Our customers grow gallium nitride on 150 mm silicon wafers and are short of capacity.
We need a planetary MOCVD reactor system, complete with gas, vacuum and control equipment, for 30 installations a year.

1. Output: 650 wafers a month from 90 runs. Wafers follow SEMI M1: 0.675 mm thick, 57.5 mm flat.
2. Wafers reach 1,050 °C. Layer thickness stays within ±3% across a wafer.
3. The chamber takes 200 slm of gas at any pressure from 100 to 400 mbar.
4. Operators load by hand, from either long side. Until growth starts, loaded wafers see under 1 ppm of oxygen and of water.
5. Our chlorine cleans the chamber between runs. Every part that gathers deposits can be changed without the chamber seeing air.
6. Six metal-organic sources, each held at its own temperature between 10 and 40 °C.
7. Connections overhead: hydrogen, nitrogen, ammonia and chlorine at 3 bar on 1/4 inch face-seal fittings; 224 mm extraction ducts; 50 mm tube to our scrubber.
8. Supplies: 208 V three-phase at 60 A; 480 V for any heating supply, which may stand apart; water at 20 °C and 4 bar, 70 l/min; air at 6 bar.
9. The row is at most 5,200 mm long, and 1,500 mm deep over handles and buttons. Roof connections end below 3,650 mm. Doors and anything hanging out stay within 900 mm aisles on both long sides.
10. Cabinet sections are at most 1,800 mm long, to pass the moving-in route.
11. Total mass is under 4,500 kg.
12. If power or air fails, all process gases shut off and nothing raised may fall. Leaks inside the cabinets are drawn off and detected.
13. The maker is a sheet-metal and vacuum-welding shop. Thirty a year pays for no moulds or press tools.

---

**What the brief fixes first**

650 wafers from 90 runs is 7.2 a run, so the reactor carries eight. Round the clock, each run must fit into eight hours, including loading and the chlorine cleaning. The coated parts are far larger than the wafers, and they set the size of the loading path.

The 1,800 mm limit splits the row into three cabinets:
- 1,600 mm for electrics and gas
- 1,460 mm for the load lock and pumps
- 1,500 mm for the reactor

**Choices weighed**

| Question | Chosen | Alternative | Why it loses |
|---|---|---|---|
| Sections | three cabinets | two of 2,280 mm | over 1,800 mm |
| Loading | nitrogen glovebox and load lock | robot through a slit | moves wafers, but not a 660 mm susceptor |
| Wafer spin | gas film under each carrier | graphite gears | teeth rub beside the wafers and shed dust |
| Heat | induction coil | resistance element | must run hotter than the susceptor, near ammonia and chlorine |
| Lid | straight lift, 350 mm | hinge | the ceiling only hangs on three lugs and would shift when tipped |
| Lift posts | one pair at the end | front and rear | 86 mm is free beside the lid; a guide housing is 95 mm |

**Eight wafers on one turning plate**

Each wafer lies in a 162 mm graphite satellite, in a pocket 150.8 mm wide and 0.7 mm deep, so its face sits just below the rim. Eight satellites on a 470 mm circle leave 18 mm between neighbours: 470 × sin 22.5° − 162. The susceptor is 660 × 18 mm.

A satellite with its wafer weighs about 0.30 kg. The mean film pressure needed is 0.30 × 9.81 / (π × 0.073²) = 176 Pa, under 2 mbar. Three spiral grooves make the gas drag it round.

The gas enters a rotary union, rises through the hollow shaft and leaves the hub by eight 4 mm radial bores. These are drilled from the rim and plugged. A quartz tube separates the hot plate from the steel shaft. A 20:1 gearmotor and a 24:60 belt turn it at 20 rpm.

**Keeping the gases apart**

Ammonia and metal-organic vapour react when they meet. The 80 mm central injector therefore releases them through three slots, 5, 6 and 8 mm high, with the metal-organics in the middle. Its core is water-cooled. The chamber is 27 mm high. Gas flows outward into a graphite collector ring with 24 inlets, then through filter, throttle and pump.

At 100 mbar, 200 slm is 12 × 1013/100 × 293/273 = 130 m³/h. The pump is rated at 300 m³/h.

**Heat and water**

A black plate of this size at 1,050 °C radiates 0.342 m² × 174 kW/m² = 60 kW from its top. The hot ceiling returns part of that, and the copper coil reflects heat below. I choose 80 kW. At 208 V that would draw 222 A, so the generator stands apart on 480 V.

The nine-turn coil lies 12 mm under the susceptor, with a 3 mm quartz shield between. Carrying 80 kW away in 60 l/min warms the water by 19 K.

The lid's 8 mm water cover would span 278 mm, giving 0.4 × 278² / (2 × 8²) = 241 MPa, too much for 316L. Plug welds on the land between the channels cut the span to 137 mm and the stress to about 59 MPa, with more, still to be calculated, at the two places where a plug is left out and at the water link.

**Reaching in without air**

Three glove ports on each side serve both aisles. From a port to the nearest satellite is about 460 mm. The farthest is about 870 mm away, beyond an 800 mm glove, so a foot pedal indexes the susceptor.

The lock holds 0.27 m³. Three pump-downs to 10 mbar and refills dilute air a million times, to 0.2 ppm of oxygen, in about 18 minutes of pumping at 12 m³/h. The purifier changes the 1.5 m³ box 40 times an hour.

The lock gateway is 720 × 260 mm, for the susceptor. Vacuum presses both gates onto their frames, and inflatable seals close the 1 mm running gap.

**Lifting a quarter-tonne lid**

The lid plate weighs about 160 kg. With arms, beams, rods and ceiling the lift raises about 250 kg, or 2.5 kN. A 3.2 N m motor on a 5 mm lead gives 2π × 3.2 × 0.9 / 0.005 = 3.6 kN.

The lid hangs 500 mm off the rods, a moment of about 950 N m. Each 50 mm rod sees 475,000 / 12,272 = 39 MPa, and each ball bush about 3.8 kN, which the bought bush must be rated for.

Two 7 mm cords, squeezed 23%, seal the lid. The pumped gap between them shows a leak.

**Materials and how they are made**

No piece needs its own mould or die. Sheet parts are laser-cut and folded with open corners; round vacuum parts are rolled or turned.

| Pieces | Material | Process |
|---|---|---|
| Frames | S235 tube | saw, drill, weld, paint |
| Doors, panels | DC01, 2 mm | laser, fold, paint |
| Deck, glovebox | 304 | laser, mill, weld |
| Glovebox panes; glove ports | polycarbonate; acetal | rout; mill |
| Lock, gates | aluminium 5083 | mill, weld |
| Vessel, lid | 316L | roll, turn, mill, weld |
| Injector | 316L | turn, vacuum-braze |
| Susceptor, satellites, covers, ceiling, collector | graphite | turn, mill, coat with silicon carbide |
| Coil | copper tube | bend, braze |
| Coil bars; shield and support tube | alumina; quartz | grind |
| Collector legs, tie rod | molybdenum | turn |
| Lift rods | hardened shaft steel | cut, drill, tap |
| Gas lines | 316L tube | bend, orbital weld |

Pumps, valves, flow controllers, source baths, feedthrough, ball screw, drives, switchgear, gloves and hinges are bought.

**Order of assembly**

1. Weld the reactor frame, slide in the glovebox and bolt down its deck.
2. Pass the 900 mm vessel through the 1,140 × 785 mm window opening.
3. Fit coil, collector, susceptor and drive, then lift and lid.
4. Join the service cabinet; fit the lock and connecting pipes.
5. Join the supply cabinet and fit the roofs.
6. Wire the row, then fit windows, panels and doors.
7. Leak-test and prove the interlocks.

**Check against the brief**

1. Output: eight pockets give 720 wafers from 90 runs. The eight-hour cycle is to be tested.
2. Temperature and evenness: to be tested.
3. Gas flow: the pump's rating covers it. Line losses and pressure control are to be tested.
4. Loading from either side: **missed** in part. Gloves and pedals serve both sides, but the lock's outer gate and the lid buttons are at the front only. The lock needs a second outer gate at the rear, where the middle post and tall doors must give way to a recess like the front's. The rear fascia needs its own lid buttons, and the glove ports switched covers so that the lid cannot close on hands opposite; whether the gloves fold in behind them, clear of the lid, is to be tried. Under 1 ppm: to be tested, above all for water.
5. Cleaning: to be tested. The chlorine enters above the ceiling and reaches the chamber mainly through three notches beside the injector, so part of it may bypass the deposits. The molybdenum legs may suffer in warm chlorine, and the 304 collector springs may slacken when hot; the temperature of both must be worked out, and their materials chosen to suit. Changing parts without air: **missed** for the collector, its cover, the filter and the exhaust pipes before it. The collector and cover are 748 mm across and must leave by a window. The filter and those pipes have no valve on their chamber side, so opening them lets air in. Collector and cover must each be split into three segments, 748 × sin 60° = 648 mm long, whose joints and supports have to be worked out; each of the vessel's two outlets needs a shut-off valve, for which room has to be found, and the process gases must stop whenever either valve is not open. Releasing the spring-held susceptor and the bolted injector through the gloves is to be tested. The 740 mm ceiling passes the lock only when tilted about 15°, with a few millimetres to spare.
6. Sources: six baths, 5 to 150 °C, met. The lines after them are unheated, so saturated vapour from a source above room temperature condenses there. These lines, with their pressure controllers and valves, need trace heating up to where the run gas dilutes the vapour; its temperature and power have to be worked out.
7. Connections: met for the process gases, ducts and scrubber. **Missed** for the glovebox's nitrogen, which comes in by a plain 28 mm tube. It must get the same 1/4 inch fitting, a regulator to keep 3 bar out of the box, and a relief valve on the box in case the regulator fails.
8. Supplies: the circuits draw 13 + 4 + 8.3 + 5 + 2 = 32 A of the 60 A, behind a 50 A main breaker, met. Air: at 6 bar one gate cylinder lifts 245 N, and a gate weighs under 150 N, met. Water is estimated at 60 l/min, to be tested.
9. Size: met. The row is about 4,720 mm long from its gas detectors to its signal tower, and 1,365 mm deep over handles and buttons; the highest pipe ends at 3,284 mm. Doors swing out about 810 mm and gloves hang out about 755 mm.
10. Sections: 1,600 mm at most, met. The lock and long pipes travel separately.
11. Mass: estimated at 3,700 kg, to be weighed.
12. Failure: gas valves shut by spring, the lid has a brake and the gates have rod locks; to be proved. Nitrogen shuts too, so purging waits for air to return. Extraction: one duct per cabinet; the draught under the glovebox deck, which nearly fills its cabinet, is to be tested. Detection inside the cabinets: **missed**. The six detectors stand on the roof in room air and have no sampling tubes. Each cabinet needs one for hydrogen, one for ammonia and one for chlorine where its duct draws, 3 × 3 = 9 in all. Whether the reactor cabinet's three notice a leak under the deck is to be tested with the draught.
13. Tooling: met.

Three more weak spots remain. One of the 18 weld holes in the lid's water cover lies over the water link, with no land beneath it, so it leaks unless a disc is welded in. The cover must be made without that hole, and be welded to the land round its pyrometer hole, where water would also creep out. The raised lid droops about 4 mm at its far edge from rod bending, so its landing on the guide pins needs a trial. Only 2 mm separates the injector from the turning hub, while vacuum bows the lid down and the base up. That gap must be measured under vacuum and hot.

**Unseen leaks, hands under the lid, air in the chamber**

None of the changes asked for above is in the model that follows yet. All of them hold up its release.

design.py (build123d, millimetres) builds the pieces and their assembly, and ends with product, the parts list, where each made piece names the folder of its shop programs. Its other words: bodies: what moves as one, the first standing still; joins: how the copies of a body hold; joints: a tree, each at 0 in the pose drawn; stops: copies that meet at the end of a range; couples: gears, screws, belts and cables; followers: pushed along until they touch; springs: their two ends; cables: drawn only; order: each copy with the way it comes from, and how far; show: about six seconds of the product at work; pushed: stays until it is moved on; yearly: how many are made in a year; spec: the ratings, loads, sizes and flows of such a product; drives: what moves each axis; tools: tool points with their payload; unit: two parts of one bought reducer or screw; harnesses: wires and cables with their ends, holds and runs, cut to length. Part 1 of 8:

FILE: design.py
"""Planetary MOCVD reactor system for eight 150 mm wafers.

It is laid out with x along the cabinet row from the electrical end and the front at -y; in_product() turns that into the product's frame.
"""

import math
from collections import Counter
from contextlib import contextmanager

from build123d import *


ORIGIN, BOTH = (0, 0, 0), (-1, 1)
RIGHT, LEFT, REAR, FRONT, UP, DOWN = (1, 0, 0), (-1, 0, 0), (0, 1, 0), (0, -1, 0), (0, 0, 1), (0, 0, -1)
CUT = Mode.SUBTRACT


def about(length, centre=0):
    return centre - length / 2, centre + length / 2


def size(span):
    return abs(span[1] - span[0])


def middle(span):
    return (span[0] + span[1]) / 2


def inset(span, by):
    return span[0] + by, span[1] - by


def spaced(count, pitch, centre=0):
    return [centre + pitch * (k - (count - 1) / 2) for k in range(count)]


def grid(xs, ys, zs):
    return [(x, y, z) for x in xs for y in ys for z in zs]


def polar(r, angle, z=0):
    return r * math.cos(math.radians(angle)), r * math.sin(math.radians(angle)), z


def circle(d, count, z=0, start=0):
    return [polar(d / 2, start + 360 * k / count, z) for k in range(count)]


def shifted(point, way, by=1):
    return tuple(p + by * w for p, w in zip(point, way))


# ---- Standards
COARSE = {3: 0.5, 4: 0.7, 5: 0.8, 6: 1, 8: 1.25, 10: 1.5, 12: 1.75, 16: 2}
CLEAR = {4: 4.5, 5: 5.5, 6: 6.6, 8: 9, 10: 11, 12: 13.5, 16: 17.5}
G_QUARTER, G_HALF, NOSE_THREAD, GLAND_THREAD, UNION_THREAD = (13.157, 1.337, 10), (20.955, 1.814, 10), (22, 1.5, 14), (36, 1.5, 22), (30, 1.5, 14)  # diameter, pitch, length
VALVE_THREAD = (*G_QUARTER[:2], 6.5)
KF = {25: (40, 26.2, 25, 22), 40: (55, 41.2, 40, 37), 50: (75, 52.2, 50, 47)}  # flange, recess, tube, bore
KF_L, KF_WEB = 20, 3.9
LINE_D, TRUNK_D, PIPE_D, PIPE_WALL = 6.35, 12.7, 40, 1.5
TUBES = {LINE_D: (0.9, 20), TRUNK_D: (1.2, 38), 15: (1.5, 25), 25: (PIPE_WALL, 50), PIPE_D: (PIPE_WALL, 80)}  # wall, bend radius
FACE_SEALS = {LINE_D: ((14.29, 1.411, 11), 4.6, 7.85, 12.7, 19.05, 20.6), TRUNK_D: ((22.23, 1.814, 13), 10.2, 14.5, 14.2, 27, 22.4)}  # thread, bore, bead, its depth, the nut's flats and length
PANEL_HOLE, STUD_L, STUB_L, WELD_SOCKET = 22.3, 10.5, 45, 5
SMALL_CORD, LARGE_CORD = (3.5, 4.8, 2.7), (7, 9.5, 5.4)  # O-ring cord, width and depth of its groove

# ---- Frames; screws go straight into the tubes' walls, three pitches deep or more
SUPPLY, SERVICE, REACTOR = (0, 1600), (1600, 3060), (3060, 4560)
HEIGHT, FACE_Y, FRAME_Y, SPAN = 2500, 630, 600, 1100
SILL_Z, WAIST_Z, HEAD_Z, BOX_HEAD_Z, END_SEAM_Z = 100, 945, 1900, 2055, 862
POST_W, RAIL, MULLION_W, TUBE_WALL, HEAVY_WALL, TUBE_R = 40, 50, 60, 3, 4, 5
PLINTH_Z, ROOF_Z, FLOOR_Z, FLOOR_T, SHEET = (30, 150), 2496, 154, 8, 2
RAIL_Y, TOP_RAIL_Z, ROOF_TOP = FRAME_Y - RAIL / 2, ROOF_Z - RAIL / 2, ROOF_Z + SHEET
JOIST_PITCH, FRAME_BOLT_Z, FOOT_NOTCH, KEY_HOLE = 440, (500, 2300), 100, 26
FOOT_BAR, FOOT_BAR_Z, FOOT_Y = (100, 15), 105, about(990)
ANCHOR, ANCHOR_IN, ANCHOR_BOLTS, ANCHOR_BOLT_Z = (140, 110, 70, 6), 175, 105, 50
TRAY_W, TRAY_H, TRAY_Z, UPPER_TRAY_Y, TRAY_SLOTS = 100, 40, 780, -340, (spaced(14, 100), spaced(4, 24))

# ---- Doors and panels; u runs to the right from the cabinet's middle, as one faces it
TALL, LOW, UPPER, BOX_UPPER, FASCIA = (SILL_Z, HEAD_Z), (SILL_Z, WAIST_Z), (HEAD_Z, HEIGHT + 3), (BOX_HEAD_Z, HEIGHT + 3), (WAIST_Z, BOX_HEAD_Z)
SEAM, FOLD, DOOR_SWING = 6, 22, 110
HINGE_IN, HINGE_OUT, HINGE_H, HINGE_SCREW = 8, 6, 60, 20
FOUR_HINGES, TWO_HINGES, WATER_HINGES = (232, 810, 1134, 1770), (232, 810), (1134, 1770)
HANDLE_U, TALL_HANDLE_Z, LOW_HANDLE_Z, WATER_HANDLE = 75, 1040, 558, (-258, 1480)
CAM_Y, CAM = FACE_Y - SPAN / 2 + 0.5, (60, 20, 4)
VENT, VENT_AT, VENT_RIM, MESH_PITCH, MESH_HOLE = (640, 272, 115), (395, 688), 22, 14, 11
PULL, RELEASE, LEVEL_SLOT = (96, 38), (24, 30), (24, 96)
UPPER_PULL_Z, BOX_PULL_Z, UPPER_PULLS = 1985, 2138, {SUPPLY: 900, SERVICE: 975, REACTOR: 1000}
RELEASE_AT, WATER_RELEASE, LEVEL_AT = {SUPPLY: (92, 357), SERVICE: (150, 310), REACTOR: (160, 310)}, (-335, 1232), (-290, 1646)
FASCIA_PULLS, FASCIA_CATCH, CATCH = [(-420, 1042), (420, 1042)], (0, 1005), (64, 38)
LOCK_SEAM_U, LINTEL_Z = -192, 1571
WATER_U, LOCK_U = (-size(SERVICE) / 2, LOCK_SEAM_U), (LOCK_SEAM_U, size(SERVICE) / 2)
LINTEL_U = LOCK_U[0] + MULLION_W / 2, LOCK_U[1] - POST_W
HANDLE_PEG, DOOR_SWITCH_Z, OPERATOR_DEEP, REVEAL, SEAL_IN = 110, 700, 32, 60, (11, 28)
SIGHT, SIGHT_AT, SIGHT_PULL = (478, 210), (215, 1710), (-106, 1651)
RECESS, RECESS_X, LOCK_Z = (846, 400, 16), 2594, 1283
WINDOW, WINDOW_X, WINDOW_Z = (1140, 785), 3795, 1487
STOP_Z, FRONT_STOP_U, REAR_STOP_U, BOX_BUTTON_Z = 1508, -668, (-615, 660), (1396, 1347, 1298)
CONTROL_U, CONTROL_Z, ISOLATOR_AT = (300, 400, 500), 1484, (400, 1385)
RATING, RATING_AT, SIGN, SIGN_AT = (100, 144), (400, 1606), (144, 224), (-304, 1024)
SOCKET_WINDOW, SOCKET_X, SOCKET_Y, SOCKET_Z = (100, 104), 4283, 585, 294
HOOK_IN, LEDGE, FIXING_Y = 110, (30, 22, 4), 15
END_PULL_Y, END_SCREW_Y, END_SCREW_IN = about(590), spaced(6, 200), 12
SUPPLY_END = [((SILL_Z, END_SEAM_Z), 698, spaced(4, 208, 500)), ((END_SEAM_Z, HEAD_Z), 1384, spaced(5, 240, 1381)), ((HEAD_Z, HEIGHT), 2204, spaced(3, 250, 2204))]  # span, pulls, side screws
REACTOR_END = [((SILL_Z, WAIST_Z), 682, spaced(4, 238, 534)), ((WAIST_Z, BOX_HEAD_Z), 1380, spaced(4, 252, 1500)), ((BOX_HEAD_Z, HEIGHT), 2212, spaced(2, 256, 2275))]

# ---- Roof
ROOF_SCREW_U = about(1000)
DUCT_D, DUCT_H, COLLAR_H, DUCT_AT = 224, 600, 60, {SUPPLY: (830, 0), SERVICE: (2240, 0), REACTOR: (3760, 0)}
STACK_AT, STACK_Z, STACK_JOINT_Z = [(1975, -300), (2075, -300)], (2470, 3100), 2855
CONDUIT_D, CONDUIT_X, CONDUIT_Y, CONDUIT_H = 25, (1440, 1730), (-330, -290), 370
MAINS_AT, MAINS_THREAD = (1200, -330), (40, 1.5, 14)
BOX_RISER_AT, RISER_D = [(4440, -420), (4440, -490)], 28
DETECTOR_Y, DETECTOR_RAIL, DETECTOR_LEAN, DETECTOR = spaced(6, 175, 60), (1180, 90, 150), 25, (110, 125, 84)
TOWER_Y, TOWER_Z, TOWER_D, TOWER_TIER, TOWER_OUT, TOWER_IN = 510, 2180, 50, 44, 40, 90
TOWER_SCREWS, PEDAL_X, PEDAL_Y = grid([-60], about(36), [0]), (3630, 4140), 790

# ---- Glovebox
DECK_X, DECK_Z, DECK_T, DECK_HOLE = (3110, 4510), 990, 20, 812
BOX_X, BOX_Y, BOX_TOP, BOX_WALL = (3116, 4506), 548, 2004, 6
BOX_H, ROOF_STUB_Z = BOX_TOP - BOX_WALL - DECK_Z, BOX_TOP + 10
DECK_BOLT_U, BLIND = about(1200), 13  # BLIND: the thread in a gas-tight plate of 20
WINDOW_WALL, FOAM_T, GASKET_T, PANE_T, CLAMP_T, PANE_LAP = 12, 5, 3.3, 10, 5, 45
PANE_SCREWS = grid(spaced(5, 297), about(WINDOW[1] + 48), [0]) + grid(about(WINDOW[0] + 48), about(278), [0])
PORT, PORT_RIM, PORT_T, PORT_NECK, PORT_WALL, PORT_X, PORT_Z = (300, 440), 20, 18, 42, 10, spaced(3, 410), 1425
PORT_RING_IN, PORT_SCREW_IN = 6, 17
PORT_SCREWS = grid(about(PORT[0] - 2 * PORT_SCREW_IN), [0], [0]) + grid([0], about(PORT[1] - 2 * PORT_SCREW_IN), [0])
GLOVE_ROWS = [(40, 0, 1, 1), (200, -5, 0.8, 0.72), (400, -15, 0.55, 0.44), (590, -25, 0.33, 0.2)]  # out, drop, shares of the cuff's width and height
LAMP, LAMP_AT = (320, 110, 54), (160, 1740)

# ---- Reactor vessel and coil
AXIS_X, VESSEL_D, VESSEL_BORE, VESSEL_WALL, JACKET_D, JACKET_WALL = 3900, 900, 750, 8, 806, 3
BASE_TOP, FLANGE_Z, RIM_Z = 1015, 1140, 1175
VESSEL_BOLTS, DECK_RING, LID_RINGS = circle(870, 8, 0, 22.5), 830, (776, 812)
WELL_D, WELL_BORE, WELL_Z, WELL_PLATE_D, WELL_PLATE_T, FLANGE_RING = 170, 160, 945, 230, 20, 105
JACKET_PORTS = circle(780, 2, 0, 45)
TAP_ANGLE, TAP_Z, GAP_ANGLE, PORT_DEEP = 96, 1153, 135, 12
RIM_R, RIM_HOLES = 430, (16, 36, 56, 116)
PURGE_AT, LIGHT_PIPE_AT = (0, 200, 0), polar(252, -113)
COIL_RADII, COIL_TUBE, COIL_WALL, COIL_Z = (77, 102, 132, 167, 202, 236, 269, 300, 326), (20, 10), 1.5, 1090
COIL_START, COIL_STEP, COIL_END, INNER_TURNS = 174, (104, 55, 2), 127, 6  # step: where the first begins, its sweep, and how much later each next one
LEAD_D, LEAD_Z, LEAD_ANGLES = 15, (815, 1040), (203, 124)
COIL_TAPS = polar(COIL_RADII[0], LEAD_ANGLES[0]), polar(COIL_RADII[-1], LEAD_ANGLES[1])
GLAND_AT = polar(240, 157), COIL_TAPS[1]
BAR_END, BAR_W, BAR_SEAT, BAR_SCREW_R, SHIELD_PIN_R, PEG = 338, 20, 30, (117, 219, 312), (149.5, 284.5), (6, 8)
LONG_BAR, SHORT_BAR = (90, BAR_SCREW_R[:2], SHIELD_PIN_R), (205, BAR_SCREW_R[1:], SHIELD_PIN_R[1:])  # inner end, screws, pins
BARS = {angle: SHORT_BAR if angle == 180 else LONG_BAR for angle in range(0, 360, 60)}
SHIELD, SHIELD_Z = (664, 120, 3), 1104

# ---- Susceptor and collector
SUSCEPTOR_D, SUSCEPTOR_T, SUSCEPTOR_Z, HUB_BORE, HUB_RECESS, RECESS_DEEP = 660, 18, 1112, 70, 100, 4
SATELLITES, SATELLITE_D, SATELLITE_PCD, COVER_T, PIN_D, PIN_L = 8, 162, 470, 8, 3, 8
SATELLITE_Z, SATELLITE_AT = SUSCEPTOR_Z + SUSCEPTOR_T, circle(SATELLITE_PCD, SATELLITES)
WAFER, POCKET_D, POCKET_DEEP = (150, 0.675, 57.5), 150.8, 0.7  # SEMI M1 wafer: diameter, thickness, flat
STAR_D, STAR_PINS, EDGE_PINS, TENSION_Z = 434, circle(300, 2, 0, 180 / SATELLITES), circle(580, SATELLITES, 0, 180 / SATELLITES), SATELLITE_Z - RECESS_DEEP
FEED_D, FEED_Z, PLUG_L, INNER_GROOVE, OUTER_GROOVE, FOIL_GROOVE_DEEP, SPIRAL_W, SPIRAL_DEEP = 4, 8, 12, (14, 22), (146, 154), 1.5, 4, 0.4
SHAFT_D, SHAFT_SHOULDER, SHAFT_BORE, SHAFT_Z, SHAFT_FLAT, SHAFT_FLAT_Z, SPRING_BORE, SPRING_SEAT_Z = 50, 56, 14, 745, 1, (777, 804), 24, 840
HUB_Z, HUB_FLANGE_D, HUB_FLANGE_T, SUPPORT_D, SUPPORT_WALL, PRESSURE_D, PRESSURE_Z = 995, 95, 10, 80, 4, 110, 1100
TIE_D, TIE_Z, TIE_HEAD, TIE_THREADS, TIE_SPRING = 8, (785, 1120), (20, 10, 6), ((6, 6), (8, 22)), 40
TIE_COIL, COLLECTOR_COIL = {"wire": 2.5, "outer": 20, "active_coils": 7, "free_length": 54}, {"wire": 1.2, "outer": 14, "active_coils": 9, "free_length": 51}
COLLECTOR_R, COLLECTOR_H, COLLECTOR_WALL, COLLECTOR_FLOOR, COLLECTOR_INLETS = (336, 374), 42, 5, 10, (24, 40, 24)
COLLECTOR_LEG, LEG_SEAT, OUTLET_D, SEAT_D, COLLECTOR_SPRING_Z = 28, 4, 24, 16, (1118, 1159)
LEG_AT, SEAT_AT = circle(sum(COLLECTOR_R), 4), circle(sum(COLLECTOR_R), 4, 0, 45)

# ---- Susceptor drive
FEEDTHROUGH_Z, FEEDTHROUGH_BOLTS, DRIVE_POSTS = WELL_Z - WELL_PLATE_T, circle(136, 4), circle(200, 4, 0, 45)
DRIVE_PLATE_Z, DRIVE_PLATE_T, GEARBOX_Y, GEARBOX_N, GEARBOX_BOLTS, UNION_BOLTS = 728, 10, -193, 50, circle(70, 4, 0, 45), circle(62, 2)
BELT_Z, BELT_W, BELT_PITCH, TEETH, SPIN_MOTOR = 760, 15, 5, (24, 60), (62, 190)
UNION_PORT, DRIVE_POST_L = (0, 35, 680), FEEDTHROUGH_Z - DRIVE_PLATE_Z - DRIVE_PLATE_T

# ---- Lid and injector
LID_T, LID_COVER_T, CHANNEL_DEEP, LID_CHANNELS, LINK_W = 35, 8, 7, ((112, 215), (255, 378)), 40
LID_TOP, CEILING_Z, CEILING_D, CEILING_T = RIM_Z + LID_T, 1165, 740, 8
PYROMETER_AT, ETCH_AT, LID_WATER_AT, LID_PIN_AT = (0, 235, 0), (0, -91, 0), [(165, 60, 0), (320, 0, 0)], circle(2 * RIM_R, 2, 0, 66)
INJECTOR_D, LUG_D, LUG_T, LUG_NOTCH, LUG_CUTTER, LUG_GAP = 80, 90, 4, 26, 12, 84
INJECTOR_TUBES = [(80, 68, 1161, 1222), (60, 54, 1154, 1256), (46, 40, 1146, 1286), (30, 22, 1134, 1316), (12, 10, 1146, 1350)]  # outside, bore, foot, top
MIXER_Z, SWIRL = (40, 48), (12, 2.5, 20)  # bores, their diameter and slant
DIVIDER_FOOT, CORE_FOOT = (2, 5), (4, 14, 6)  # lip, root radius, floor
HEAD_D, HEAD_H, HEAD_FLANGE, HEAD_BOLTS, STUB_SOCKET = 100, 140, (150, 12), circle(128, 4, 0, 45), 3
LID_COVER_R, LID_LINK, LID_PIN_D, LID_PIN_SHANK = (LID_CHANNELS[0][0] - 6, LID_CHANNELS[1][1] + 6), about(70, -PYROMETER_AT[1]), 16, (12, 16)
PLUG_WELD_D, PLUG_WELDS = 24, [p for p in circle(2 * PYROMETER_AT[1], 20) if abs(p[0]) > LINK_W]
INJECTOR_INLETS = [(205, 1236), (180, 1266), (155, 1296), (0, 1326)]  # upper hydride, metal-organics, lower hydride, water outlet

# ---- Lid lift
LIFT_X, LIFT_STROKE, ROD_D, ROD_PAIR, ROD_SEAT = 4400, 350, 50, about(400), 15
ARM, ARM_Y, ARM_BOLT_X, BEAM = (30, 60), about(280), about(780), (80, 480)
YOKE_Z, YOKE_T, BALL_ND, NUT_BOLTS, SCREW_D, SCREW_LEAD = 475, 40, 40, circle(51, 4, 0, 45), 25, 5
ROD_Z = YOKE_Z + YOKE_T - ROD_SEAT, LID_TOP + ROD_SEAT
HOUSING_D, HOUSING_Z, HOUSING_FLANGE, HOUSING_BOLTS, BUSH, ROD_SEAL_T = 95, (-125, 110), (144, 15), circle(126, 4, 0, 45), (75, 100), 10
HANGER_AT, BEARING_PLATE_Z, BEARING_PLATE_T, SUPPORT_PILOT, SUPPORT_BOLTS = grid(about(120), about(200), [0]), 420, 20, 57, circle(75, 4)
BUSH_SEAT, ROD_SEAL_D = BUSH[0] + 0.04, BUSH[0] + 0.12
LIFT_MOTOR = 80, 170  # flange, length
LIMIT_Z = YOKE_Z + YOKE_T / 2, YOKE_Z + YOKE_T / 2 + LIFT_STROKE
HANGER_L = DECK_Z - DECK_T - BEARING_PLATE_Z - BEARING_PLATE_T
SPACER_AT, MOTOR_PLATE_Z, MOTOR_PLATE_T, LIFT_MOTOR_N, LIFT_MOTOR_BOLTS = grid(about(104), about(104), [0]), 345, 12, 70, circle(90, 4, 0, 45)

# ---- Load lock
LOCK_X, LOCK_Y, LOCK_H, LOCK_WALL = (2150, BOX_X[0]), (-457, 383), 400, 20
LOCK_FOOT, BEARER_Y, LOCK_LEG_X = LOCK_Z - LOCK_H / 2, (-380, 280), (2230, 2970)
GATEWAY, GATE, GATE_T, GATE_GAP, GATE_STROKE, GATE_SEAL = (720, 260, 20), (790, 320), 20, 1, 320, (746, 286, 33)
GUIDE_U, GUIDE_H, GUIDE_T, GUIDE_SCREW_U, GUIDE_SCREW_V = (383, 423), 700, 28, 408, about(300)
WALL_SCREWS, WALL_SEAL, GATE_EDGE, ROD_THREAD = grid(about(272), about(340), [0]), (850, 376, 25), GATE[1] / 2 + 10, 15
CYLINDER_U, CYLINDER_Z, CYLINDER_L, GATE_TOP, SEAL_FEED_U, DISPLAY_AT = about(510), 1900, 400, LOCK_Z + GATE_EDGE, 120, (-175, 40)
GRIP_L, GRIP_D, GRIP_OUT, GRIP_V = 500, 16, 48, 113
SLIDE_X, SLIDE_Y, SLIDE_H, RISER_H, LOAD_TRAY, TRAY_STROKE = (2370, 3070), about(500, middle(LOCK_Y)), 13, 55, (700, 680), 350
SLIDE_SCREWS, TRAY_SCREWS = grid(about(600), [0], [0]), grid(about(500), [0], [0])
LOCK_PORT_Y = (-380, -260, 100)  # pump, refill, gauge

# ---- Exhaust, pumps and purifier
EXHAUST_Z, CAN_X, PURIFIER_Y, CAN_JOINT_X = 450, 2800, 370, 3000
CAN_D, CAN_WALL, CAN_FOOT_T, CAN_LID_T, CAN_FLANGE_D, CAN_BOLTS, CAN_RING, CAN_TOP = 273, 3, 8, 12, 336, circle(312, 4, 0, 45), 284, 832
CAN_Z, LID_JOINT_Z = FLOOR_Z + CAN_FOOT_T, CAN_TOP + CAN_LID_T + KF_L + KF_WEB / 2
VALVE_ARM, THROTTLE_L = 65, 100
FORELINE_Z, THROTTLE_X = LID_JOINT_Z + KF_WEB / 2 + VALVE_ARM, CAN_X - VALVE_ARM - KF_WEB - THROTTLE_L / 2
PUMP_X, PUMP_W, PUMP_TOP, PUMP_INLET_X, PUMP_OUTLET_Z, VENT_PORT_X = (1810, 2590), 400, 774, 2305, 304, 2060
CAN_FOOT_BOLTS, PUMP_BOLTS = circle(400, 2, 0, 45), grid([2400], about(PUMP_W + 30), [0])
SCROLL_AT, SCROLL_BOLTS = [(1970, -365), (2690, -365)], [(-105, -100, 0), (105, 100, 0)]
BLOWER_X, BLOWER_TOP, BLOWER_BOLTS, RETURN_AT = 3230, 600, grid([0], about(260), [0]), (470, 1045)
PUMP_HOSE_Y, TANK_HOSE_Y = (-140, -90), (-100, -60)
TANK, TANK_AT, TANK_BOLTS = (320, 290, 640), (3640, 190), grid(about(350), [0], [0])

# ---- Gas bay and cooling water
CARRIER_Y, BAY_WALL_T, GAS_PANEL_T, GAS_PANEL_X, GAS_PANEL_Z = -225, SHEET, 6, (45, 1545), (837, 2440)
PARTITION_Y = CARRIER_Y + RAIL / 2
GAS_FACE, PLATE_SCREWS = PARTITION_Y + SHEET + GAS_PANEL_T, grid(about(1120, middle(SUPPLY)), [0], (END_SEAM_Z, HEAD_Z))
MANIFOLD_X, MANIFOLD, MANIFOLD_Z, MANIFOLD_SCREWS, GAS_AXIS = (50, 1450), 30, (1350, 1500, 1600), [(225, 9.5), (1255, -9.5)], 50  # carrier, vent, run
GAS_Y, BORE_Y, VALVE_L, CONTROLLER_L, CONTROLLER_Z = GAS_FACE + GAS_AXIS, GAS_FACE + 10, 40, 124, 1100
CONTROLLER_H, CONTROLLER_SCREWS, VALVE_OUT, ISLAND_H = 130, [(-10, 8, 0), (10, CONTROLLER_L - 8, 0)], 60, 60
PUSH_X, SOURCE_X, SOURCE_PORTS, SOURCE_Y, SOURCE_TOP, BATH = 150, spaced(6, 212, 830), about(60), 20, 860, (200, 480, 600)
BATH_Y, BATH_FOOT, BATH_SCREWS, BUBBLER = 110, (60, 4), [(0, 365, 0)], (120, 220)
BUBBLER_Z = FLOOR_Z + BATH[2] + 20 - BUBBLER[1]
INLET_X, INLET_Z, INLET_TOP, RISER_TOP = spaced(6, 50, 1375), 2270, 2560, 2900  # hydrogen, satellite gas, purge, chlorine, lower and upper ammonia
TRUNK_Z, DROP_X, LOW_LINE_Z = spaced(6, 20, 2150), spaced(4, 45, 3480), 885
WATER_BAR, WATER_Y, WATER_Z, WATER_PORTS = 50, (-510, -445), (920, 1925), spaced(4, 110, 1300)
WATER_FITTING_L, WATER_SCREW_Y = 80, 17
WATER_X, BOX_WATER_AT = SERVICE[0] + POST_W + WATER_BAR / 2, [(4300, -40), (4300, 40)]

# ---- Electrics
PLATE_X, PLATE_Z, PLATE_T = (100, 1500), (837, 1925), 3
PLATE_FACE = CARRIER_Y - RAIL / 2 - PLATE_T
DIN_Z, EARTH_AT, MAINS_D = (1700, ISOLATOR_AT[1]), (1325, 1735), 19
FRAME_EARTHS = {SUPPLY: (1290, HEAD_Z), SERVICE: (1950, WAIST_Z), REACTOR: (3450, WAIST_Z)}  # here a front rail has a bare seat for a lug on its underside
DUCT_X, DUCT_Z, WIRE_DUCT, SLOT_PITCH, SLOT_W = (210, 1390), (1850, 1550, 1250, 930), (60, 60), 25, 19
SIGNAL_RISER_X, POWER_RISER_X, RISER_TIE_Z = 150, 1440, (1700, 1400, 1090)
SERVO_X, SERVO_Z, SERVO_DEEP, SENSOR_BOX_U, SENSOR_BOX_H = (1100, 1200), 1090, 175, 300, 26

GROMMET_D, GROMMET_X, GROMMET_Z = 40, (1250, 1440), 800
BREAKER_X, BREAKER_H, SERVO_H, SERVO_SCREWS = middle(SUPPLY) + ISOLATOR_AT[0], 130, 168, grid([0], about(184), [0])

# ---- Routes of the bent lines
GATE_Y, INNER_GATE_X = LOCK_Y[0] - GATE_GAP - GATE_T / 2, BOX_X[0] + BOX_WALL + GATE_GAP + GATE_T / 2
OUTLET_JOINT_Z, TEE_ARM, KF_END = 898, 50, KF_WEB / 2 + KF_L


def route(start, *moves):
    """The corners of a line; each move gives the coordinates that change."""
    corners = [start]
    for move in moves:
        corners.append(tuple(move.get(axis, value) for axis, value in zip("xyz", corners[-1])))
    return corners


def to(**coordinates):
    return coordinates


def riser(k):
    return route((INLET_X[k], GAS_Y, INLET_Z), to(z=TRUNK_Z[k]), to(x=SUPPLY[1]))


def trunk(k, drop, y=GAS_Y):
    return route((SUPPLY[1], y, TRUNK_Z[k]), to(x=DROP_X[drop]), to(z=ROOF_STUB_Z))


ROUTES = {
    "Inner lead": route((*COIL_TAPS[0][:2], COIL_Z + COIL_WALL), to(z=LEAD_Z[1]), to(y=36), to(x=GLAND_AT[0][0], y=GLAND_AT[0][1]), to(z=LEAD_Z[0])),
    "Exhaust leg": route((0, TEE_ARM, EXHAUST_Z), to(y=middle(COLLECTOR_R)), to(z=OUTLET_JOINT_Z - KF_END)),
    "Foreline": route((PUMP_INLET_X, 0, PUMP_TOP + KF_WEB + KF_L), to(z=FORELINE_Z), to(x=THROTTLE_X - THROTTLE_L / 2 - KF_WEB - KF_L)),
    "Pump exhaust": route((PUMP_X[0] - KF_WEB - KF_L, 0, PUMP_OUTLET_Z), to(x=1690), to(z=2000), to(x=STACK_AT[0][0], y=STACK_AT[0][1]), to(z=STACK_Z[0] - 3)),
    "Return pipe": route((CAN_X, PURIFIER_Y, LID_JOINT_Z + KF_END), to(z=RETURN_AT[1]), to(x=CAN_X + 170, y=RETURN_AT[0]), to(x=BOX_X[0])),
    "Source line": route((0, GAS_Y, CONTROLLER_Z), to(z=SOURCE_TOP + 120), to(y=SOURCE_Y), to(z=SOURCE_TOP)),
    "Push line": route((PUSH_X + SOURCE_PORTS[0], GAS_Y, CONTROLLER_Z), to(z=CONTROLLER_Z - 80), to(x=PUSH_X + SOURCE_PORTS[1]), to(z=CONTROLLER_Z)),
    "Hydrogen line": route((INLET_X[0], GAS_Y, INLET_Z), to(z=TRUNK_Z[-1]), to(x=MANIFOLD_X[0] + 25), to(z=MANIFOLD_Z[0] + VALVE_L / 2)),
    "Run riser": route((MANIFOLD_X[1], BORE_Y, MANIFOLD_Z[2]), to(x=MANIFOLD_X[1] + 65), to(z=TRUNK_Z[0]), to(x=SUPPLY[1])),
    "Vent line": route((SUPPLY[1], BORE_Y, MANIFOLD_Z[1]), to(x=VENT_PORT_X), to(z=PUMP_TOP)),
    "Nitrogen line": riser(1), "Purge riser": riser(2), "Etch riser": riser(3), "Lower hydride riser": riser(4), "Upper hydride riser": riser(5),
    "Trunk line": trunk(0, 0, BORE_Y), "Etch trunk": trunk(3, 1), "Lower hydride trunk": trunk(4, 2), "Upper hydride trunk": trunk(5, 3),
    "Satellite drop": route((SUPPLY[1], GAS_Y, TRUNK_Z[1]), to(x=1730), to(y=PURGE_AT[1] - 20), to(z=LOW_LINE_Z), to(x=PUMP_X[0] + 40)),
    "Purge drop": route((SUPPLY[1], GAS_Y, TRUNK_Z[2]), to(x=1770), to(y=PURGE_AT[1]), to(z=LOW_LINE_Z), to(x=PUMP_X[0] + 40)),
    "Satellite line": route((PUMP_X[0] + 40, PURGE_AT[1] - 20, LOW_LINE_Z), to(x=AXIS_X), to(z=UNION_PORT[2]), to(y=UNION_PORT[1])),
    "Purge line": route((PUMP_X[0] + 40, PURGE_AT[1], LOW_LINE_Z), to(x=AXIS_X), to(z=BASE_TOP)),
}
CARRIER_PORTS = [MANIFOLD_X[0] + 25, *(x + SOURCE_PORTS[0] for x in (PUSH_X, *SOURCE_X))]
RUN_PORTS = [x + SOURCE_PORTS[1] for x in (PUSH_X, *SOURCE_X)]
TRUNKS = "Trunk line", "Etch trunk", "Lower hydride trunk", "Upper hydride trunk"
ROOF_STUBS = [*(ROUTES[name][-1][:2] for name in TRUNKS), *BOX_WATER_AT]
ANALYSER_AT, ROOF_FEED_AT, ROOF_UNION_AT = (3560, -460), (4100, 330), [(3300, 330), (3200, 450)]  # unions: gate seal, lock refill
ROOF_GROMMET_AT, WALL_GROMMET_AT = [(150, -470), (720, GAS_Y + 40)], (-130, 2000)  # detectors' bus, compressed air; air lines to the other cabinets
DETECTOR_FEED = 0, ROOF_GROMMET_AT[0][1], 36
DECK_PORTS = [(3400, 470), (3450, 470), (3500, 470), (3300, -470)]  # gauge, seal monitor, its vacuum, wand
ISLAND_AT, ISLAND_SCREWS, BOX_SCREWS = (830, 2000), grid(about(290), [0], [0]), grid(about(204), [0], [0])


# ======== Materials, and features that many pieces share

FRAME_STEEL, INNER_SHEET, SKIN, ZINC_STEEL = ("mild steel S235", "#a9aba6 paint"), ("steel DC01", "#a9aba6 paint"), ("steel DC01", "#e6e5de paint"), ("mild steel S235", "zinc steel")
STAINLESS, WETTED, ALUMINIUM, LOCK_PLATE = ("stainless steel 304", "stainless"), ("stainless steel 316L", "stainless"), ("aluminium 6061-T6", "aluminium"), ("aluminium 5083", "aluminium")
GATE_PLATE, ALUMINA = (LOCK_PLATE[0], "#b9bab4 paint"), ("ceramic Al2O3", "#efe6d2 plastic")
COPPER, GRAPHITE, QUARTZ, MOLYBDENUM, ACETAL = ("copper", "gold"), ("graphite", "#3c3f44 plastic"), ("quartz glass", "clear"), ("molybdenum", "grey steel"), ("acetal (POM)", "black plastic")
PIECES = {}


def piece_name(make):
    return make.__name__.removeprefix("make_").replace("_", " ").capitalize()


def made(stock, **more):
    """Lists the function's piece as one that the shop makes."""
    def listed(make):
        PIECES[piece_name(make)] = {"folder": make.__name__.removeprefix("make_"), "material": stock[0], "finish": stock[1], **more}
        return make
    return listed


def bought(sold_as, grams, finish="stainless", **more):
    def listed(make):
        PIECES[piece_name(make)] = {"bought": sold_as, "grams": grams, "finish": finish, **more}
        return make
    return listed


def part_of(unit, grams, finish="stainless", **more):
    return bought(PIECES[unit]["bought"], grams, finish, **more)


def threads(male, kind, at=(ORIGIN,), way=DOWN):
    d, pitch, length = kind
    return [{"male": male, "d": d, "pitch": pitch, "from": p, "to": shifted(p, way, length)} for p in at]


def metric(d, length):
    return d, COARSE[d], length


def facing(point, way=UP):
    """A place whose z looks that way; on a wall its y is up."""
    return Location(Plane(point, RIGHT if abs(way[2]) > 0.999 else (-way[1], way[0], 0), way))


def level(points, z):
    return [(p[0], p[1], z) for p in points]


def origin_at(x=0, y=0, z=0):
    """What follows is given in the sizes of the row; the piece's own origin lies at this point."""
    return Locations((-x, -y, -z))


def block(xs, ys, zs, mode=Mode.ADD):
    with Locations((middle(xs), middle(ys), middle(zs))):
        Box(size(xs), size(ys), size(zs), mode=mode)


def rod(d, length, at=(ORIGIN,), way=UP, mode=Mode.ADD):
    with Locations(*[facing(p, way) for p in at]):
        Cylinder(d / 2, length, align=(Align.CENTER, Align.CENTER, Align.MIN), mode=mode)


def drill(d, depth, at=(ORIGIN,), way=UP):
    rod(d, depth, at, way, CUT)


def disc(d, zs, bore=0):
    rod(d, size(zs), [(0, 0, zs[0])])
    if bore:
        drill(bore, size(zs), [(0, 0, zs[0])])


def raised(sketch, length, at=(ORIGIN,), way=UP, mode=Mode.ADD):
    solid = extrude(sketch, length, dir=UP, mode=Mode.PRIVATE)
    with Locations(*[facing(p, way) for p in at]):
        add(solid, mode=mode)


def oblong(width, height, radius=0, wall=0):
    with BuildSketch() as outline:
        for by, mode in ((0, Mode.ADD), (wall, CUT))[:1 + bool(wall)]:
            if radius > by:
                RectangleRounded(width - 2 * by, height - 2 * by, radius - by, mode=mode)
            else:
                Rectangle(width - 2 * by, height - 2 * by, mode=mode)
    return outline.sketch


def grown(shape, by):
    return shape[0] + 2 * by, shape[1] + 2 * by, *(r + by for r in shape[2:])


def oval(width, height):
    with BuildSketch() as outline:
        Ellipse(width / 2, height / 2)
    return outline.sketch


def hexagon(across_flats):
    with BuildSketch() as outline:
        RegularPolygon(across_flats / 2, 6, major_radius=False)
    return outline.sketch


def figure(*corners, radius=0):
    with BuildSketch() as outline:
        Polygon(*corners, align=None)
        if radius:
            fillet(outline.vertices(), radius)
    return outline.sketch


def folded(thickness, radius, *corners):
    """The section of a bent sheet, from the corners of its middle line and the inside radius."""
    with BuildSketch() as outline:
        with BuildLine():
            FilletPolyline(*corners, radius=radius + thickness / 2)
        trace(line_width=thickness)
    return outline.sketch


def channel(width, depth, radius=SHEET):
    """A folded U with its back on y = 0."""
    with BuildSketch() as outline:
        with Locations((0, depth)):
            add(oblong(width, 2 * depth, radius + SHEET, SHEET))
            Rectangle(width, depth, align=(Align.CENTER, Align.MIN), mode=CUT)
    return outline.sketch


def turned(*corners, mode=Mode.ADD):
    add(revolve(Plane.XZ * figure(*corners), Axis.Z, mode=Mode.PRIVATE), mode=mode)


def ring_groove(radii, zs):
    turned((radii[0], zs[0]), (radii[1], zs[0]), (radii[1], zs[1]), (radii[0], zs[1]), mode=CUT)


def seal_groove(d, cord, z=0, way=1):
    ring_groove(about(cord[1], d / 2), sorted((z, z + way * cord[2])))


def box_tube(width, height, length, way, wall=TUBE_WALL):
    """Upright tubes stand on the origin; lying ones have it in their middle."""
    raised(oblong(width, height, TUBE_R, wall), length, [ORIGIN if way == UP else shifted(ORIGIN, way, -length / 2)], way)


def nose(kind=G_QUARTER, across_flats=19):
    """The threaded end of a fitting, pointing down, under its hexagon."""
    rod(kind[0], kind[2], way=DOWN)
    raised(hexagon(across_flats), 8)


def kf_end(dn, point=ORIGIN, inward=UP, length=KF_L):
    """An ISO 2861 clamp flange with its neck."""
    outside, recess, tube, bore = KF[dn]
    with Locations(facing(point, inward)):
        turned((recess / 2, 0), (outside / 2, 0), (outside / 2, 3), (tube / 2, 3 + (outside - tube) / 2 * math.tan(math.radians(15))), (tube / 2, length), (bore / 2, length), (bore / 2, 2.5), (recess / 2, 2.5))


def plain_tube(d, wall, length):
    with BuildPart() as p:
        disc(d, (0, length), d - 2 * wall)
    return p.part


def bent_tube(d, route):
    """The origin lies at the route's first point."""
    wall, radius = TUBES[d]
    corners = [shifted(point, route[0], -1) for point in route]
    with BuildPart() as p:
        with BuildLine() as path:
            FilletPolyline(*corners, radius=radius)
        with BuildSketch(Plane(ORIGIN, z_dir=corners[1])):
            Circle(d / 2)
            Circle(d / 2 - wall, mode=CUT)
        sweep(path=path.wire())
    return p.part


def squeezed_ring(d, cord):
    """An O-ring as it lies in its groove, above z = 0."""
    with BuildPart() as p:
        with BuildSketch(Plane.XZ), Locations((d / 2, cord[2] / 2)):
            SlotOverall(1.17 * cord[0], cord[2])
        revolve(axis=Axis.Z)
    return p.part


# ======== Standard parts

KEY = {4: 3, 5: 4, 6: 5, 8: 6, 10: 8, 12: 10, 16: 14}
STANDARDS = {"Cap screw": "ISO4762", "Button screw": "ISO7380", "Sunk screw": "ISO10642", "Hexagon bolt": "ISO4017", "Set screw": "ISO4026", "Nut": "ISO4032"}


def make_cap_screw(d, length):
    with BuildPart() as p:
        rod(d, length, way=DOWN)
        rod({4: 7, 5: 8.5, 6: 10, 8: 13, 10: 16, 12: 18, 16: 24}[d], d)
        raised(hexagon(KEY[d]), d, [(0, 0, d / 2)], mode=CUT)
    return p.part


def make_button_screw(d, length):
    head, high = {4: 7.6, 5: 9.5, 6: 10.5, 8: 14}[d] / 2, 0.55 * d
    with BuildPart() as p:
        turned((0, -length), (d / 2, -length), (d / 2, 0), (head, 0), (0.9 * head, 0.4 * high), (0.42 * head, high), (0, high))
        raised(hexagon(0.6 * d), d, [(0, 0, high / 2)], mode=CUT)
    return p.part


def make_sunk_screw(d, length):
    with BuildPart() as p:
        turned((0, -length), (d / 2, -length), (d / 2, -0.62 * d), (1.12 * d, 0), (0, 0))
        raised(hexagon(0.6 * d), 0.4 * d, way=DOWN, mode=CUT)
    return p.part


def make_hexagon_bolt(d, length):
    across_flats, high = {8: (13, 5.3), 10: (16, 6.4)}[d]
    with BuildPart() as p:
        rod(d, length, way=DOWN)
        raised(hexagon(across_flats), high)
    return p.part


def make_set_screw(d, length):
    with BuildPart() as p:
        rod(d, length, way=DOWN)
        raised(hexagon(d / 2), d / 2, way=DOWN, mode=CUT)
    return p.part


def make_nut(d):
    across_flats, high = {10: (16, 8.4)}[d]
    with BuildPart() as p:
        raised(hexagon(across_flats), high)
        drill(d, high)
    return p.part


def make_kf_flange(dn):
    with BuildPart() as p:
        kf_end(dn)
    return p.part


def make_kf_ring(dn):
    outside, recess, _, bore = KF[dn]
    with BuildPart() as p:
        disc(outside - 3, about(KF_WEB))
        disc(recess - 0.2, about(KF_WEB + 4), bore)
    return p.part


def make_kf_half_clamp(dn):
    """Lies toward +y. Its captive screw goes into the other half's lug."""
    rim, half, lap = KF[dn][0] / 2, KF_WEB / 2 + 3, 4
    flank, lug = half + lap * math.tan(math.radians(15)), rim + 10
    with BuildPart() as p:
        disc(2 * rim + 12, about(16))
        block(about(2 * lug + 12), (0, 10), about(16))
        turned((0, -8), (rim - lap, -8), (rim - lap, -flank), (rim, -half), (rim + 2, -half), (rim + 2, half), (rim, half), (rim - lap, flank), (rim - lap, 8), (0, 8), mode=CUT)
        block(about(4 * lug), (-2 * lug, 0.5), about(16), CUT)
        rod(5, 20, [(lug, 10, 0)], FRONT)
        rod(8.5, 5, [(lug, 10, 0)], REAR)
        drill(5, 10, [(-lug, 0, 0)], REAR)
    return p.part


for dn, grams in ((25, 35), (40, 65), (50, 110)):
    PIECES[f"KF{dn} flange"] = {"bought": f"weld flange KF{dn}, {KF_L} long", "grams": grams, "finish": "stainless", "material": WETTED[0]}
    PIECES[f"KF{dn} ring"] = {"bought": f"KF{dn} centring ring with FKM seal", "grams": dn / 2, "finish": "black rubber", "material": "rubber FKM"}
    screw, lug = (threads(side > 0, metric(5, 9.5), [(side * (KF[dn][0] / 2 + 10), -side / 2, 0)], (0, -side, 0)) for side in (1, -1))
    PIECES[f"KF{dn} half clamp"] = {"bought": f"split clamp KF{dn} with two captive screws", "grams": dn, "finish": "aluminium", "threads": screw + lug}


# ======== Frames


def upright(width, top, foot=PLINTH_Z[1]):
    box_tube(width, RAIL, top - foot, UP)


def hinge_taps(side=-1):
    with origin_at(z=PLINTH_Z[1]):
        drill(6, TUBE_WALL, grid([0], [side * RAIL / 2], FOUR_HINGES), (0, -side, 0))


@made(FRAME_STEEL)
def make_post():
    """Serves for both hands; the next cabinet stands toward +x."""
    with BuildPart() as p:
        upright(POST_W, ROOF_Z)
        for side in BOTH:
            hinge_taps(side)
        with origin_at(z=PLINTH_Z[1]):
            for d, way in ((CLEAR[10], RIGHT), (KEY_HOLE, LEFT)):
                drill(d, POST_W, grid([0], [0], FRAME_BOLT_Z), way)
    return p.part


def end_post(panels):
    with BuildPart() as p:
        upright(POST_W, ROOF_Z)
        hinge_taps()
        with origin_at(z=PLINTH_Z[1]):
            drill(5, POST_W, [(-POST_W / 2, 0, z) for *_, screws in panels for z in screws], RIGHT)
    return p.part


@made(FRAME_STEEL)
def make_supply_end_post():
    return end_post(SUPPLY_END)


@made(FRAME_STEEL)
def make_reactor_end_post():
    return end_post(REACTOR_END)


def anchor_places(cabinet):
    return about(size(cabinet) - 2 * ANCHOR_IN)


def plinth(cabinet):
    with BuildPart() as p:
        box_tube(RAIL, size(PLINTH_Z), size(cabinet), RIGHT, HEAVY_WALL)
        for u in anchor_places(cabinet):
            drill(8, HEAVY_WALL, grid(about(ANCHOR_BOLTS, u), [-RAIL / 2], [ANCHOR_BOLT_Z - middle(PLINTH_Z)]), REAR)
    return p.part


@made(FRAME_STEEL)
def make_supply_plinth():
    return plinth(SUPPLY)


@made(FRAME_STEEL)
def make_service_plinth():
    return plinth(SERVICE)


@made(FRAME_STEEL)
def make_reactor_plinth():
    return plinth(REACTOR)


def between_posts(cabinet, wall=TUBE_WALL):
    box_tube(RAIL, RAIL, size(cabinet) - 2 * POST_W, RIGHT, wall)


def sensor_box_taps():
    drill(5, HEAVY_WALL, [shifted(p, (SENSOR_BOX_U, RAIL / 2, 0)) for p in BOX_SCREWS], FRONT)


def earth_tap(cabinet):
    drill(6, HEAVY_WALL, [(FRAME_EARTHS[cabinet][0] - middle(cabinet), 0, -RAIL / 2)])


@made(FRAME_STEEL)
def make_supply_rail():
    with BuildPart() as p:
        between_posts(SUPPLY)
        earth_tap(SUPPLY)
    return p.part


@made(FRAME_STEEL)
def make_service_rail():
    with BuildPart() as p:
        between_posts(SERVICE)
        sensor_box_taps()
        earth_tap(SERVICE)
    return p.part


@made(FRAME_STEEL)
def make_reactor_rail():
    with BuildPart() as p:
        between_posts(REACTOR, HEAVY_WALL)
        drill(8, HEAVY_WALL, grid(DECK_BOLT_U, [0], [RAIL / 2]), DOWN)
        sensor_box_taps()
        earth_tap(REACTOR)
    return p.part


def top_rail(cabinet):
    with BuildPart() as p:
        between_posts(cabinet)
        drill(5, TUBE_WALL, grid(ROOF_SCREW_U, [0], [RAIL / 2]), DOWN)
    return p.part


@made(FRAME_STEEL)
def make_supply_top_rail():
    return top_rail(SUPPLY)


@made(FRAME_STEEL)
def make_service_top_rail():
    return top_rail(SERVICE)


@made(FRAME_STEEL)
def make_reactor_top_rail():
    return top_rail(REACTOR)


@made(FRAME_STEEL)
def make_carrier_rail():
    with BuildPart() as p:
        between_posts(SUPPLY)
        drill(6, RAIL, [(x - middle(SUPPLY), -RAIL / 2, 0) for x, _, z in PLATE_SCREWS if z == HEAD_Z], REAR)
    return p.part


@made(FRAME_STEEL)
def make_lock_bearer():
    with BuildPart() as p:
        between_posts(SERVICE)
        for d, way in ((CLEAR[10], UP), (KEY_HOLE, DOWN)):
            drill(d, RAIL, [(x - middle(SERVICE), 0, 0) for x in LOCK_LEG_X], way)
    return p.part


@made(FRAME_STEEL)
def make_cross_rail():
    with BuildPart() as p:
        box_tube(POST_W, RAIL, SPAN, REAR)
    return p.part


@made(FRAME_STEEL)
def make_hose_rail():
    """A cross rail that carries the water manifolds."""
    with BuildPart() as p:
        box_tube(POST_W, RAIL, SPAN, REAR)
        drill(6, TUBE_WALL, [(POST_W / 2, y + WATER_SCREW_Y, 0) for y in WATER_Y], LEFT)
    return p.part


@made(FRAME_STEEL)
def make_end_rail():
    with BuildPart() as p:
        box_tube(POST_W, RAIL, SPAN, REAR)
        drill(5, TUBE_WALL, grid([-POST_W / 2], END_SCREW_Y, about(2 * END_SCREW_IN)), RIGHT)
    return p.part


@made(FRAME_STEEL)
def make_end_plinth():
    with BuildPart() as p:
        with Locations((0, 0, size(PLINTH_Z) / 2)):
            box_tube(POST_W, size(PLINTH_Z), SPAN, REAR)
        raised(oblong(2 * FOOT_NOTCH, 40, 6), POST_W, grid([-POST_W / 2], about(SPAN), [0]), RIGHT, CUT)
    return p.part


def mullion(top, switch_z, foot=PLINTH_Z[1]):
    with BuildPart() as p:
        upright(MULLION_W, top - RAIL / 2, foot)
        drill(5, MULLION_W, grid([-MULLION_W / 2], [0], about(30, switch_z - foot)), RIGHT)
    return p.part


@made(FRAME_STEEL)
def make_tall_mullion():
    return mullion(HEAD_Z, DOOR_SWITCH_Z)


@made(FRAME_STEEL)
def make_low_mullion():
    return mullion(WAIST_Z, DOOR_SWITCH_Z)


@made(FRAME_STEEL)
def make_water_mullion():
    return mullion(HEAD_Z, WATER_RELEASE[1], WAIST_Z + RAIL / 2)


@made(FRAME_STEEL)
def make_lintel():
    with BuildPart() as p:
        box_tube(RAIL, RAIL, size(LINTEL_U), RIGHT)
    return p.part


@made(FRAME_STEEL)
def make_foot_bar():
    with BuildPart() as p:
        block(about(FOOT_BAR[0]), about(SPAN), (0, FOOT_BAR[1]))
        drill(16, FOOT_BAR[1], grid([0], FOOT_Y, [0]))
    return p.part


@bought("machine foot M16 x 100 with spanner flats, base 80, 800 kg", 620, "zinc steel", threads=threads(True, metric(16, 100), [(0, 0, 30)], UP))
def make_levelling_foot():
    with BuildPart() as p:
        turned((0, 0), (40, 0), (40, 6), (14, 20), (8, 20), (8, 130), (0, 130))
        raised(hexagon(22), 10, [(0, 0, 20)])
    return p.part


@made(ZINC_STEEL)
def make_anchor_bracket():
    width, toe, high, t = ANCHOR
    with BuildPart() as p:
        raised(folded(t, 8, (-toe, t / 2), (-t / 2, t / 2), (-t / 2, high)), width, [(-width / 2, 0, 0)], RIGHT)
        drill(CLEAR[8], t, grid(about(ANCHOR_BOLTS), [0], [ANCHOR_BOLT_Z]), FRONT)
        drill(18, t, [(0, 35 - toe, 0)])
    return p.part


def floor(cabinet, taps):
    with BuildPart() as p, origin_at(middle(cabinet)):
        block((max(cabinet[0] + 10, POST_W), cabinet[1] - 10), about(SPAN), (0, FLOOR_T))
        drill(8, FLOOR_T, taps)
    return p.part


@made(FRAME_STEEL)
def make_supply_floor():
    return floor(SUPPLY, [shifted(p, (x, SOURCE_Y, 0)) for x in SOURCE_X for p in BATH_SCREWS])


@made(FRAME_STEEL)
def make_service_floor():
    cans = [shifted(p, (CAN_X, y, 0)) for y in (0, PURIFIER_Y) for p in CAN_FOOT_BOLTS]
    return floor(SERVICE, cans + [shifted(p, (*at, 0)) for at in SCROLL_AT for p in SCROLL_BOLTS] + PUMP_BOLTS)

@made(FRAME_STEEL)
def make_reactor_floor():
    return floor(REACTOR, [shifted(p, (*TANK_AT, 0)) for p in TANK_BOLTS] + [shifted(p, (BLOWER_X, PURIFIER_Y, 0)) for p in BLOWER_BOLTS])


def roof_screws(cabinet, z=0):
    return grid([middle(cabinet) + u for u in ROOF_SCREW_U], about(2 * RAIL_Y), [z])


def roof(cabinet, *holes):
    with BuildPart() as p, origin_at(middle(cabinet)):
        block(inset(cabinet, 1), about(2 * FRAME_Y - 2), (0, SHEET))
        drill(CLEAR[5], SHEET, roof_screws(cabinet))
        for d, places in ((DUCT_D - 14, [DUCT_AT[cabinet]]), *holes):
            drill(d, SHEET, level(places, 0))
    return p.part


@made(SKIN)
def make_supply_roof():
    return roof(SUPPLY, (TRUNK_D + 1.3, grid(INLET_X, [GAS_Y], [0])), (CONDUIT_D, grid(CONDUIT_X[:1], CONDUIT_Y, [0])), (MAINS_THREAD[0] + 0.3, [MAINS_AT]), (GROMMET_D, ROOF_GROMMET_AT))


@made(SKIN)
def make_service_roof():
    return roof(SERVICE, (KF[50][2] + 0.2, STACK_AT), (RISER_D + 2, grid([WATER_X], WATER_Y, [0])), (CONDUIT_D, grid(CONDUIT_X[1:], CONDUIT_Y, [0])))


@made(FRAME_STEEL)
def make_tower_pad():
    """Under the roof, for the signal tower's screws"""
    with BuildPart() as p:
        raised(oblong(24, 60, 3), 6, [(TOWER_SCREWS[0][0], 0, 0)], DOWN)
        drill(5, 6, TOWER_SCREWS, DOWN)
    return p.part


@made(SKIN)
def make_reactor_roof():
    return roof(REACTOR, (RISER_D + 2, BOX_RISER_AT), (CLEAR[5], [shifted(p, (REACTOR[1], TOWER_Y, 0)) for p in TOWER_SCREWS]), (20, [(REACTOR[1] - TOWER_IN, TOWER_Y)]))


@made(INNER_SHEET)
def make_bay_wall():
    with BuildPart() as p, origin_at(z=FLOOR_Z):
        block((0, BAY_WALL_T), (PARTITION_Y, SPAN / 2), (FLOOR_Z, ROOF_Z - 10))
        drill(TRUNK_D + 2.3, BAY_WALL_T, grid([0], [GAS_Y], TRUNK_Z[1:]) + grid([0], [BORE_Y], (TRUNK_Z[0], MANIFOLD_Z[1])), RIGHT)
        drill(GROMMET_D, BAY_WALL_T, [(0, *WALL_GROMMET_AT)], RIGHT)
    return p.part


@made(INNER_SHEET)
def make_partition():
    with BuildPart() as p, origin_at(middle(SUPPLY), z=FLOOR_Z):
        block((POST_W, SUPPLY[1] - POST_W - BAY_WALL_T), (0, SHEET), (FLOOR_Z, ROOF_Z - 2))
        drill(CLEAR[6], SHEET, PLATE_SCREWS, REAR)
        raised(oblong(BATH_FOOT[0] + 0.6, 2 * BATH_FOOT[1] + 0.6), SHEET, grid(SOURCE_X, [0], [FLOOR_Z]), REAR, CUT)
        drill(GROMMET_D, SHEET, [(x, 0, GROMMET_Z) for x in GROMMET_X], REAR)
    return p.part


@made(INNER_SHEET)
def make_cable_tray():
    length = size(SERVICE) - 20
    with BuildPart() as p:
        raised(channel(TRAY_W, TRAY_H), length, [(-length / 2, 0, 0)], RIGHT)
        raised(oblong(24, 8, 3), SHEET, grid(*TRAY_SLOTS, [0]), mode=CUT)
    return p.part


@made(FRAME_STEEL)
def make_panel_hook():
    """Its tongue stands in a slot of the panel's top fold"""
    tongue = about(5, FIXING_Y - (FACE_Y - FRAME_Y))
    with BuildPart() as p:
        raised(figure((0, -1), (tongue[1], -1), (tongue[1], SHEET), (tongue[0], SHEET), (tongue[0], -1), (-LEDGE[1], -1), (-LEDGE[1], -7), (0, -16)), 4, [(-2, 0, 0)], RIGHT)
    return p.part


@made(FRAME_STEEL)
def make_panel_ledge():
    with BuildPart() as p:
        block(about(LEDGE[0]), (-LEDGE[1], 0), (0, LEDGE[2]))
        drill(5, LEDGE[2], [(0, FIXING_Y - (FACE_Y - FRAME_Y), 0)])
    return p.part


@made(FRAME_STEEL)
def make_cylinder_bracket():
    reach = SPAN / 2 + GATE_Y
    with BuildPart() as p:
        block(about(60), (-reach, 28), (-10, 0))
        drill(NOSE_THREAD[0], 10, way=DOWN)
    return p.part


@made(FRAME_STEEL)
def make_socket_plate():
    with BuildPart() as p:
        block(about(SOCKET_WINDOW[0] + 40), (0, 5), (PLINTH_Z[1] - SOCKET_Z, SOCKET_WINDOW[1] / 2 + 20))
        drill(NOSE_THREAD[0], 5, way=REAR)
    return p.part


# ======== Doors and panels


def whole(cabinet):
    return about(size(cabinet))


def half(cabinet, hand):
    return tuple(sorted((0, hand * size(cabinet) / 2)))


def on_face(places, y=0):
    return [(u, y, z) for u, z in places]


def cut_out(shape, *places):
    raised(oblong(*shape), SHEET, on_face(places), REAR, CUT)


def pierce(d, *places):
    drill(d, SHEET, on_face(places), REAR)
